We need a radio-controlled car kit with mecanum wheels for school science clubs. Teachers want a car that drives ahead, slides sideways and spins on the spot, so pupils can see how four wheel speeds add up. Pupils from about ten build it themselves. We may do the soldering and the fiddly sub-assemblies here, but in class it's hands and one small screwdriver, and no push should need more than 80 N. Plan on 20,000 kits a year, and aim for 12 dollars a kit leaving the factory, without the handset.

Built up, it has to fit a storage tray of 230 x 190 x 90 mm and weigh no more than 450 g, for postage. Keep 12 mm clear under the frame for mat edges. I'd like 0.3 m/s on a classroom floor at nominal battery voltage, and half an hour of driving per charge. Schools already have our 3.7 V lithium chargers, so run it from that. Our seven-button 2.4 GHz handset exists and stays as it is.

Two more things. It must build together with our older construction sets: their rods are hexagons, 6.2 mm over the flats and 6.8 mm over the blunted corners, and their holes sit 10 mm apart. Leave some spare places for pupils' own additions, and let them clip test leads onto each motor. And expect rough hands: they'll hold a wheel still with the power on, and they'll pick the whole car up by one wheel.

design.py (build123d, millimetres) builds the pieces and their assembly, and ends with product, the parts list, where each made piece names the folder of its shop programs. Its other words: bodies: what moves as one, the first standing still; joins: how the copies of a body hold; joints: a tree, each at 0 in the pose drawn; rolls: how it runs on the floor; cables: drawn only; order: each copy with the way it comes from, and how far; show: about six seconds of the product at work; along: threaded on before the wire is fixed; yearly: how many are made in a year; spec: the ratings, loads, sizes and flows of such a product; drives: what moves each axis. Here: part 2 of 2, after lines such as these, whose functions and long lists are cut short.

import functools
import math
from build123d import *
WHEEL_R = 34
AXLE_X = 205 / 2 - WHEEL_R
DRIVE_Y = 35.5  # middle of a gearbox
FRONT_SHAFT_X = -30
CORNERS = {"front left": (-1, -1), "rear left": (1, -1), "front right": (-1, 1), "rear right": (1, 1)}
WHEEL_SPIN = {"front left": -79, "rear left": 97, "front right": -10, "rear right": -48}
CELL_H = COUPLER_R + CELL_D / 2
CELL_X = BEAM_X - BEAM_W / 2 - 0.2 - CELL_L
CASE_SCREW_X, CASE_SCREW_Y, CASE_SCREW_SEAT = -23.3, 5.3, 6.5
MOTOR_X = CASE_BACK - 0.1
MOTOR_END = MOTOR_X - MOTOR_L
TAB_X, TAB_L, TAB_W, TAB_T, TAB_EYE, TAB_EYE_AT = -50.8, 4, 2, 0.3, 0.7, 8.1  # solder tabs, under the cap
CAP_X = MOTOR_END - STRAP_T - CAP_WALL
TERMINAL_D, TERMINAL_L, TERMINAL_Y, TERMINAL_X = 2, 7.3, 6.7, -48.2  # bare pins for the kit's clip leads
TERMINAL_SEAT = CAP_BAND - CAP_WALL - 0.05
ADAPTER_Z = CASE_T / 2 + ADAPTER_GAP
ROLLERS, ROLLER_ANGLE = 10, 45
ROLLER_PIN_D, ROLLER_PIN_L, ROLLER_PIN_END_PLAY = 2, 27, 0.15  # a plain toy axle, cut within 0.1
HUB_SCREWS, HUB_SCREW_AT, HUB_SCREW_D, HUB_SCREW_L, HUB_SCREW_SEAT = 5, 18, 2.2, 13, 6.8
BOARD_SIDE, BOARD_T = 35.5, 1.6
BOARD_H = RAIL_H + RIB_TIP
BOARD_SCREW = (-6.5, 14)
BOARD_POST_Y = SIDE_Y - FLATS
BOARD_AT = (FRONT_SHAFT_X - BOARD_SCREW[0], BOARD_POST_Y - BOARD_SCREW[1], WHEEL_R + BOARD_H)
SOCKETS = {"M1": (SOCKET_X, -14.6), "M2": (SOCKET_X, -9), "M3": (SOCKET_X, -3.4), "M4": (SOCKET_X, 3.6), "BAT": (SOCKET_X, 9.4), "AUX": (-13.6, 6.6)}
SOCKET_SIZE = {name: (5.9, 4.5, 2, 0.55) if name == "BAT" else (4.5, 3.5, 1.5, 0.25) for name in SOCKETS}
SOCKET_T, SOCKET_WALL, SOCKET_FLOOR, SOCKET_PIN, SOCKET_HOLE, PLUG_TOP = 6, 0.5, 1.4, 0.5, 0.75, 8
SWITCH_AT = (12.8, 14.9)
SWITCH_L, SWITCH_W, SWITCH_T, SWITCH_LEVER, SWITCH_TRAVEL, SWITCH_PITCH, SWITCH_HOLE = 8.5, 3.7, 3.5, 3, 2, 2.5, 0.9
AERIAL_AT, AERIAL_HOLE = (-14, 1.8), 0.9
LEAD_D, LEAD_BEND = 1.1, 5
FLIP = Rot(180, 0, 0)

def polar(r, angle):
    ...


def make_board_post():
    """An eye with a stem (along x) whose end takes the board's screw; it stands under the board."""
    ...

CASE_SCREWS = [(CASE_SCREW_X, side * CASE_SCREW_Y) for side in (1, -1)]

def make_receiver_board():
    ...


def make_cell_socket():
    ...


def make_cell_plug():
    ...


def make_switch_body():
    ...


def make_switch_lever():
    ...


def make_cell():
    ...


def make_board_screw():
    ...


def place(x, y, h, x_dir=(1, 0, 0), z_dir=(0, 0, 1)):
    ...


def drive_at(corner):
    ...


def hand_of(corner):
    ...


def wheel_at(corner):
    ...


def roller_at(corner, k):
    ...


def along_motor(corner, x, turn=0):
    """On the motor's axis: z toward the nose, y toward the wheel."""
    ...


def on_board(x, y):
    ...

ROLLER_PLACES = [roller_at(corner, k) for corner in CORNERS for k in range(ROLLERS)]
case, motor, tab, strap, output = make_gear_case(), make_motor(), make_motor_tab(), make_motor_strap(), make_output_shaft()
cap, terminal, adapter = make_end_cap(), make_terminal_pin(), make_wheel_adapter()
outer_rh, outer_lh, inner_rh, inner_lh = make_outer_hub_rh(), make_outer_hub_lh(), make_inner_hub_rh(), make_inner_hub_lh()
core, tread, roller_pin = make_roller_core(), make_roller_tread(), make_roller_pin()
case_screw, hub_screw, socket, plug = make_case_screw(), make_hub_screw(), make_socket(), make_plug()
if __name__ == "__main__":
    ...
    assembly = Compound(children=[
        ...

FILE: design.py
        place(FRONT_SHAFT_X, BOARD_POST_Y, 0, (0, 0, 1), (0, 1, 0)) * make_board_post(),  # Board post-1
        place(CELL_X, 0, CELL_H, (0, 1, 0), (1, 0, 0)) * make_cell(),  # Cell-1
        Pos(BOARD_AT) * make_receiver_board(),  # Receiver board-1
        on_board(*BOARD_SCREW) * make_board_screw(),  # Board screw-1
        on_board(*SOCKETS["BAT"]) * make_cell_socket(),  # Cell socket-1
        on_board(*SOCKETS["BAT"]) * make_cell_plug(),  # Cell plug-1
        *[on_board(*at) * socket for name, at in SOCKETS.items() if name != "BAT"],  # Socket
        *[on_board(*at) * plug for name, at in SOCKETS.items() if name not in ("BAT", "AUX")],  # Plug
        on_board(*SWITCH_AT) * make_switch_body(),  # Switch body-1
        on_board(*SWITCH_AT) * make_switch_lever(),  # Switch lever-1
        *[drive_at(corner) * case for corner in CORNERS],  # Gear case
        *[drive_at(corner) * Pos(x, y, CASE_SCREW_SEAT) * case_screw for corner in CORNERS for x, y in CASE_SCREWS],  # Case screw
        *[along_motor(corner, MOTOR_X) * motor for corner in CORNERS],  # Motor
        *[along_motor(corner, TAB_X) * Pos(x, 0) * tab for corner in CORNERS for x in (TERMINAL_Y, -TERMINAL_Y)],  # Motor tab
        *[drive_at(corner) * Rot(0, 0, WHEEL_SPIN[corner]) * output for corner in CORNERS],  # Output shaft
        *[along_motor(corner, MOTOR_END, 90) * strap for corner in CORNERS],  # Motor strap
        *[along_motor(corner, CAP_X) * cap for corner in CORNERS],  # End cap
        *[drive_at(corner) * Pos(TERMINAL_X, y, -TERMINAL_SEAT) * FLIP * terminal for corner in CORNERS for y in (TERMINAL_Y, -TERMINAL_Y)],  # Terminal pin
        *[drive_at(corner) * Location((0, 0, ADAPTER_Z), WHEEL_SPIN[corner]) * adapter for corner in CORNERS],  # Wheel adapter
        *[wheel_at(corner) * outer_rh for corner in CORNERS if hand_of(corner) > 0],  # Outer hub RH
        *[wheel_at(corner) * outer_lh for corner in CORNERS if hand_of(corner) < 0],  # Outer hub LH
        *[wheel_at(corner) * FLIP * inner_rh for corner in CORNERS if hand_of(corner) > 0],  # Inner hub RH
        *[wheel_at(corner) * FLIP * inner_lh for corner in CORNERS if hand_of(corner) < 0],  # Inner hub LH
        *[wheel_at(corner) * FLIP * Pos(*polar(HUB_SCREW_AT, k * 360 / HUB_SCREWS), HUB_SCREW_SEAT) * hub_screw for corner in CORNERS for k in range(HUB_SCREWS)],  # Hub screw
        *[at * Pos(0, 0, -ROLLER_PIN_L / 2) * roller_pin for at in ROLLER_PLACES],  # Roller pin
        *[at * core for at in ROLLER_PLACES],  # Roller core
        *[at * tread for at in ROLLER_PLACES],  # Roller tread
    ])


# ======== The product


def copies(piece, numbers):
    return [f"{piece}-{n}" for n in numbers]


def point(at, *local):
    return [round(v, 3) for v in (at * Pos(*local)).position]


def way(at, *local):
    return [round(v, 5) for v in (at * Pos(*local)).position - at.position]


def lead(finish, points, d=LEAD_D):
    """A wire through points given from the axles' height; at each it runs as from the one before to the one after."""
    spots = [Vector(x, y, WHEEL_R + h) for x, y, h in points]
    legs = [(b - a).normalized() for a, b in zip(spots, spots[1:])]
    ways = [legs[0], *[(a + b).normalized() for a, b in zip(legs, legs[1:])], legs[-1]]
    return {"d": d, "finish": finish, "through": [["frame", [round(v, 2) for v in p], [round(v, 3) for v in w]] for p, w in zip(spots, ways)]}


def from_plug(name, pole):
    """Up out of a plug; pole 1 is the rear contact."""
    _, _, pitch, pins = SOCKET_SIZE[name]
    x, y = BOARD_AT[0] + SOCKETS[name][0] + pole * pitch / 2, BOARD_AT[1] + SOCKETS[name][1] + pins
    return [(x, y, BOARD_H + BOARD_T + PLUG_TOP - 1.8), (x, y, BOARD_H + BOARD_T + PLUG_TOP)]


def to_tab(corner, side, rise=0):
    """A lead's last bend, through a notch of the end cap to the motor's upper (1) or lower (-1) solder tab; it comes from the car's middle and rises at that angle."""
    sx, sy = CORNERS[corner]
    bend = [(CAP_X - 1 - back, *polar(LEAD_BEND - along, rise)) for along, back in (polar(LEAD_BEND, turn) for turn in (90, 45, 0))]
    return [(sx * (AXLE_X + x), sy * (DRIVE_Y - TAB_EYE_AT - inward), side * TERMINAL_Y - down) for x, inward, down in (*bend, (TAB_X, 0, 0))]


# Rail VBAT: the cell, 3.0 to 4.2 V, under 2 A, by plug BAT, through the 1.5 A resettable fuse F1 and transistor Q1, which the slide switch works.
# Rail +3V0: VBAT through the regulator U3, 25 mA, for the controller U1 and the 2.4 GHz radio U2 with its crystal and wire aerial.
# Motors, each on one bridge of a DRV8847 and a 26 AWG pair: rear left and front left on U5 by plugs M1 and M2, front right and rear right on U4 by M3 and M4.
# Each bridge holds its current to 0.48 A, stalled or reversed; U1 reads that current and switches off a motor that stays stalled for a second.
# The spare socket AUX gives a lamp 20 mA through a resistor. There is no brake, encoder or stop button; the switch cuts the drives.
RED, BLACK = "#c0392b plastic", "black plastic"
CABLES = [
    lead(RED, [*from_plug("BAT", 1), (-5.8, 9.8, 39.6), (1.3, 13.4, 39.9), (6, 13, 35), (4.5, 11.5, 26), (-1.5, 8.5, 21), (-2.5, 5.8, 16.5), (0.5, 4.6, 14.4), (CELL_X, 4.4, 14.4)]),
    lead(BLACK, [*from_plug("BAT", -1), (-8, 10.2, 39.6), (-0.8, 14.8, 39.9), (3.7, 14.7, 35), (2.5, 13, 26), (-3, 10, 21), (-4, 7.3, 16.2), (-0.5, 6, 13.8), (CELL_X, 5.7, 13.2)]),
    lead(RED, [*from_plug("M1", 1), (-10.7, -17.4, 39), (-17.6, -17.2, 39.7), (-27.6, -16.8, 37.3), (-36.2, -17, 33.6), (-43, -16, 26.2), (-44.9, -14.2, 14), (-42.3, -13.6, 4), (-37, -13.6, -6), (-26, -13, -8), (-5, -12.2, -7.6), (5, -15.5, -7), *to_tab("rear left", -1)]),
    lead(BLACK, [*from_plug("M1", -1), (-13, -14.6, 39.1), (-18.5, -11.5, 40.1), (-31.8, -9.2, 37.3), (-40, -10.1, 33), (-44.5, -10.8, 26), (-45.3, -10.8, 17), (-42.3, -11.8, 5), (-37, -12, -6), (-26, -11.4, -8.8), (-9, -14, -9.2), (0.5, -20, -8.2), (6.5, -24, -4.4), *to_tab("rear left", 1, 75)]),
    lead(RED, [*from_plug("M2", 1), (-6.5, -9.5, 39.3), (-2, -8, 40.3), (1, -8.5, 35), (0, -9.3, 26), (-4, -9.8, 19.5), (-7.6, -12, 12.5), (-8.8, -16.8, 7.8), *to_tab("front left", 1)]),
    lead(BLACK, [*from_plug("M2", -1), (-9, -8, 39.6), (-4.5, -5.5, 40.4), (-1.5, -6.3, 35), (-2.5, -7.6, 26), (-5.5, -8.6, 18), (-7.3, -9.6, 10), (-7, -10.6, 0), (-8, -15, -6.2), *to_tab("front left", -1)]),
    lead(RED, [*from_plug("M3", 1), (-6, -4, 39.3), (0.5, -4.2, 39.9), (4, -6.2, 33), (2.8, -7.3, 25), (-2, -6.5, 17.5), (-8.5, -7.5, 12), (-10, -7.5, 3), (-9.5, -2, -5.5), (-9, 12, -7.3), *to_tab("front right", -1)]),
    lead(BLACK, [*from_plug("M3", -1), (-9, -2.6, 39.6), (-4, -0.5, 40.4), (0.5, -1.5, 36), (1, -4.8, 29), (-1, -5.8, 22), (-6, -4.8, 16), (-10.5, 2, 12.5), (-9.5, 14, 7.8), *to_tab("front right", 1)]),
    lead(RED, [*from_plug("M4", 1), (-6.3, 3.2, 39.3), (-1, 5, 40.1), (3.5, 6, 35), (6.5, 8, 26), (8.5, 12, 17), (9, 16.5, 9), *to_tab("rear right", 1)]),
    lead(BLACK, [*from_plug("M4", -1), (-8.5, 1.2, 39.5), (-2, 2.4, 40.4), (4.5, 3.5, 36), (9, 6.5, 27), (14, 9.5, 18), (17, 11, 8), (14.5, 11.8, -1.5), (10.2, 15.5, -6.3), *to_tab("rear right", -1)]),
    lead("#c9c9c4 plastic", [(BOARD_AT[0] + AERIAL_AT[0], BOARD_AT[1] + AERIAL_AT[1], BOARD_H + BOARD_T + rise) for rise in (-BOARD_T, 0.2)] + [(-39, 0.2, 30.9), (-42.6, 0.5, 31.2), (-46.4, 1.1, 26.8), (-51.2, 2.3, 17.8), (-51.9, 2.8, 11.3)], 0.8),  # quarter-wave aerial
]

BLUE, YELLOW, AMBER, GREY = "#2b9cf2 plastic", "#f4e428 plastic", "#f7c81e plastic", "#3d3d3c plastic"
DRIVE_NAME = "TT gear motor 1:48 with a shaft on both sides, 3 to 6 V; 230 rpm free, 0.098 N m and 0.85 A stalled at 6 V"
SWITCH_NAME = "miniature slide switch SS12D00, 0.5 A 50 V"


def moulded(name, finish, material="ABS"):
    return {name: {"folder": name.lower().replace(" ", "_"), "material": material, "finish": finish}}


PIECES = {
    **moulded("Front beam", BLUE), **moulded("Rear beam", BLUE), **moulded("Side beam", BLUE),
    **moulded("Corner post", AMBER), **moulded("Middle post", AMBER), **moulded("Coupler", AMBER), **moulded("Cross head", AMBER),
    **moulded("Middle shaft", AMBER), **moulded("Front shaft", BLUE),
    **moulded("Motor collar", BLUE), **moulded("Cell eye", BLUE), **moulded("Cell elbow", BLUE), **moulded("Top rail", BLUE), **moulded("Board post", BLUE),
    **moulded("End cap", BLUE), **moulded("Wheel adapter", AMBER), **moulded("Roller core", "white plastic", "acetal (POM)"),
    **moulded("Outer hub RH", GREY), **moulded("Outer hub LH", GREY), **moulded("Inner hub RH", GREY), **moulded("Inner hub LH", GREY),
    **moulded("Roller tread", "black rubber", "TPE"),
    "Terminal pin": {"folder": "terminal_pin", "material": "brass C260", "finish": "nickel"},
    "Receiver board": {"folder": "receiver_board", "material": "FR4", "finish": "#e3c565 plastic"},
    "Gear case": {"bought": DRIVE_NAME, "material": "abs", "finish": YELLOW, "grams": 11},  # with its gears
    "Motor": {"bought": DRIVE_NAME, "material": "steel", "finish": "zinc steel", "grams": 17},
    "Motor tab": {"bought": DRIVE_NAME, "material": "phosphor bronze", "finish": "phosphor bronze", "flexible": True},
    "Motor strap": {"bought": DRIVE_NAME, "material": "pc", "finish": "clear", "grams": 0.4},
    "Output shaft": {"bought": DRIVE_NAME, "material": "nylon", "finish": "white plastic", "grams": 1},
    "Case screw": {"bought": DRIVE_NAME, "material": "steel", "finish": "zinc steel", "grams": 0.3},
    "Cell": {"bought": "lithium-ion cell 14450, 3.7 V 600 mAh, with protection circuit and leads", "material": "steel", "finish": "#c58ad0 plastic", "grams": 18},
    "Cell socket": {"bought": "JST PH header B2B-PH-K, 2 ways, 2 A", "material": "nylon", "finish": "#f2eedd plastic", "grams": 0.15},
    "Cell plug": {"bought": "JST PH plug PHR-2 with crimp contacts, 2 A", "material": "nylon", "finish": "#f2eedd plastic", "grams": 0.15},
    "Socket": {"bought": "JST ZH header B2B-ZR, 2 ways, 1 A", "material": "nylon", "finish": "#f2eedd plastic", "grams": 0.1},
    "Plug": {"bought": "JST ZH plug ZHR-2 with crimp contacts, 1 A", "material": "nylon", "finish": "#f2eedd plastic", "grams": 0.1},
    "Switch body": {"bought": SWITCH_NAME, "material": "zinc steel", "finish": "zinc steel", "grams": 0.24},
    "Switch lever": {"bought": SWITCH_NAME, "material": "pom", "finish": "black plastic", "grams": 0.04},
    "Roller pin": {"bought": f"plain steel toy axle {ROLLER_PIN_D} x {ROLLER_PIN_L}, length within 0.1, nickel plated", "material": "steel", "finish": "nickel", "grams": 0.66},
    "Hub screw": {"bought": f"TAPPING {HUB_SCREW_D}x{HUB_SCREW_L}"},
    "Board screw": {"bought": f"TAPPING {HUB_SCREW_D}x6.5"},
}

BODIES, JOINTS, DRIVES, JOINS, ORDER, FLOOR_WHEELS = {"frame": []}, [], [], [], [], []
AXLE = [0, -1, 0]  # a wheel that turns positive drives forward
RUNNING_TORQUE, STALL_TORQUE, WHEEL_RPM = 0.015, 0.055, 140  # N m at a wheel, on one cell
UP, DOWN = [0, 0, 1], [0, 0, -1]


def put(names, side=None, travel=0):
    return {"put": names if isinstance(names, list) else [names], **({"from": side, "travel": travel} if side else {})}


def hinge(name, parts, on, at, axis):
    BODIES[name] = parts
    JOINTS.append({"name": name, "type": "hinge", "on": on, "moves": name, "at": at, "axis": axis})


for n, (corner, (sx, sy)) in enumerate(CORNERS.items(), 1):
    drive, outward, inward, tail = drive_at(corner), [0, sy, 0], [0, -sy, 0], [-sx, 0, 0]
    hub = f"{'RH' if hand_of(corner) > 0 else 'LH'}-{(n + 1) // 2}"
    rollers = range((n - 1) * ROLLERS + 1, n * ROLLERS + 1)
    hub_screws = copies("Hub screw", range((n - 1) * HUB_SCREWS + 1, n * HUB_SCREWS + 1))
    terminals, roller_pins = copies("Terminal pin", (2 * n - 1, 2 * n)), copies("Roller pin", rollers)
    gear_motor = [f"Gear case-{n}", f"Motor-{n}", *copies("Motor tab", (2 * n - 1, 2 * n)), f"Motor strap-{n}", f"Output shaft-{n}", *copies("Case screw", (2 * n - 1, 2 * n))]
    wheel = f"{corner} wheel"
    hinge(wheel, [f"Output shaft-{n}", f"Wheel adapter-{n}", f"Inner hub {hub}", f"Outer hub {hub}", *hub_screws, *roller_pins], "frame", point(drive, 0, 0, 0), AXLE)
    DRIVES.append({"joint": wheel, "by": [f"Gear case-{n}", f"Output shaft-{n}"], "rated": RUNNING_TORQUE, "peak": STALL_TORQUE, "speed": WHEEL_RPM * 6, "brake": False})
    FLOOR_WHEELS.append([wheel, *copies("Roller tread", rollers)])
    JOINS += [
        [f"End cap-{n}", f"Motor-{n}", "press"], *[[pin, f"End cap-{n}", "press"] for pin in terminals],
        [f"Wheel adapter-{n}", f"Output shaft-{n}", "press"], [f"Wheel adapter-{n}", f"Inner hub {hub}", "press"],
        *[[pin, f"Outer hub {hub}", "press"] for pin in roller_pins],
        [f"Gear case-{n}", f"Motor collar-{n}", "snap"],
        [f"Motor collar-{n}", f"Coupler-{(sx + 3) // 2}", "press"],
        *[[f"{piece}-{n}", f"Side beam-{(sy + 3) // 2}", "press"] for piece in ("Motor collar", "Corner post")],
        *[[f"Corner post-{n}", cross, "press"] for cross in copies("Front beam" if sx < 0 else "Rear beam", (1, 2))],
    ]
    ORDER += [
        {"group": f"{corner} cap", "steps": [put(f"End cap-{n}"), put(terminals, outward, TERMINAL_L + 0.2)]},
        {"group": f"{corner} drive", "steps": [put(gear_motor), put(f"@{corner} cap", tail, 12)]},  # the tabs are bent over in a jig, and the leads threaded through the cap and soldered into them, before it goes on
    ]
    laying = []
    for k, r in enumerate(rollers):
        at = roller_at(corner, k)
        hinge(f"{corner} roller {k + 1}", [f"Roller core-{r}", f"Roller tread-{r}"], wheel, point(at, 0, 0, 0), way(at, 0, 0, 1))
        JOINS.append([f"Roller tread-{r}", f"Roller core-{r}", "overmould"])
        ORDER.append({"group": f"roller {r}", "steps": [put(f"Roller core-{r}"), put(f"Roller tread-{r}", way(at, 0, 0, 1), 25)]})  # the tread is moulded on its core, not pushed on
        laying.append(put(f"@roller {r}", way(at, 0, 0, -1), 35))
    ORDER.append({"group": wheel, "steps": [put(f"Outer hub {hub}"), put(roller_pins, inward, 10), *laying, put(f"Inner hub {hub}", inward, 20), put(hub_screws, inward, 22)]})

BODIES["switch"] = ["Switch lever-1"]
JOINTS.append({"name": "switch", "type": "slide", "on": "frame", "moves": "switch", "at": point(on_board(*SWITCH_AT), 0, 0, SWITCH_T), "axis": [1, 0, 0], "range": [-SWITCH_TRAVEL, 0], "holds_by": ["Switch lever-1", "Switch body-1"]})
SOCKET_COPIES = ["Cell socket-1", *copies("Socket", range(1, len(SOCKETS)))]
PLUG_COPIES = ["Cell plug-1", *copies("Plug", range(1, len(SOCKETS) - 1))]
JOINS += [
    *[["Middle shaft-1", held, "press"] for held in ("Side beam-1", "Side beam-2", "Cross head-1")],
    *[["Front shaft-1", held, "press"] for held in ("Side beam-2", "Board post-1")],
    *[["Cross head-1", held, "press"] for held in ("Cell eye-1", "Cell eye-2", "Top rail-1")],
    *[[f"Middle post-{n}", f"{end} beam-{level}", "press"] for n, end in ((1, "Front"), (2, "Rear")) for level in (1, 2)],
    *[[elbow, "Rear beam-1", "press"] for elbow in copies("Cell elbow", (1, 2))],
    *[[part, "Receiver board-1", "solder"] for part in (*SOCKET_COPIES, "Switch body-1")],
    *[[plug, socket, "press"] for plug, socket in zip(PLUG_COPIES, SOCKET_COPIES)],  # a plug holds by its contacts and a friction lock, and pulls out by hand
]
ORDER += [
    {"group": "cradle", "steps": [put("Cross head-1"), put("Cell eye-1", [0, -1, 0], 8), put("Cell eye-2", [0, 1, 0], 8)]},
    {"group": "front collars", "steps": [put("Coupler-1"), put("Motor collar-1", [0, -1, 0], 12), put("Motor collar-3", [0, 1, 0], 12)]},
    {"group": "rear collars", "steps": [put("Coupler-2"), put("Motor collar-2", [0, -1, 0], 12), put("Motor collar-4", [0, 1, 0], 12)]},
    {"group": "upper rear beam", "steps": [put("Rear beam-1"), put(copies("Cell elbow", (1, 2)), DOWN, 12)]},
    {"group": "receiver", "steps": [put("Receiver board-1"), put(SOCKET_COPIES, UP, 6), put(["Switch body-1", "Switch lever-1"], UP, 6)]},
    put("Side beam-2"), put(["Middle shaft-1", "Front shaft-1"], [0, -1, 0], 12), put("Board post-1", [0, -1, 0], 25), put("@cradle", [0, -1, 0], 40), put("Side beam-1", [0, -1, 0], 12),
    put("@front collars", [-1, 0, 0], 20), put("@rear collars", [1, 0, 0], 20), put(copies("Corner post", (1, 3)), [-1, 0, 0], 8), put(copies("Corner post", (2, 4)), [1, 0, 0], 8),
    *[put(f"@{corner} drive", [0, sy, 0], 35) for corner, (_, sy) in CORNERS.items()],  # each spreads its collar's arms on the way in
    put(["Front beam-2", "Rear beam-2"], DOWN, 10), put("Front beam-1", UP, 12), put("@upper rear beam", UP, 20), put(copies("Middle post", (1, 2)), UP, 40),
    put("Cell-1", UP, 22), put("Top rail-1", UP, 10), put("@receiver", UP, 10), put("Board screw-1", UP, 10), put(PLUG_COPIES, UP, 8),
    *[put(f"Wheel adapter-{n}", [0, sy, 0], 12) for n, (_, sy) in enumerate(CORNERS.values(), 1)],
    *[put(f"@{corner} wheel", [0, sy, 0], 15) for corner, (_, sy) in CORNERS.items()],
]


product = {
    "name": "Mecanum wheel car kit",
    "yearly": 20000,
    "pieces": PIECES,
    "bodies": BODIES,
    "joins": JOINS,
    "joints": JOINTS,
    "drives": DRIVES,
    "rolls": {"along": [-1, 0, 0], "wheels": FLOOR_WHEELS},  # with wheels opposed it also slides sideways and spins on the spot
    "cables": CABLES,
    "order": ORDER,
    "show": [
        {"move": {"roll": 260}, "seconds": 2},
        {"move": {"roll": -120}, "seconds": 2.5},
        {"move": {"roll": 0}, "seconds": 1},
        {"move": {"switch": -SWITCH_TRAVEL}, "seconds": 0.5},
    ],
    "spec": {
        "size": [205, 164, 75],  # the height is over the leads
        "grams": 380,
        "volts": 3.7,
        "loads": [{"joint": f"{corner} wheel", "newton_metres": STALL_TORQUE} for corner in CORNERS],
    },
}
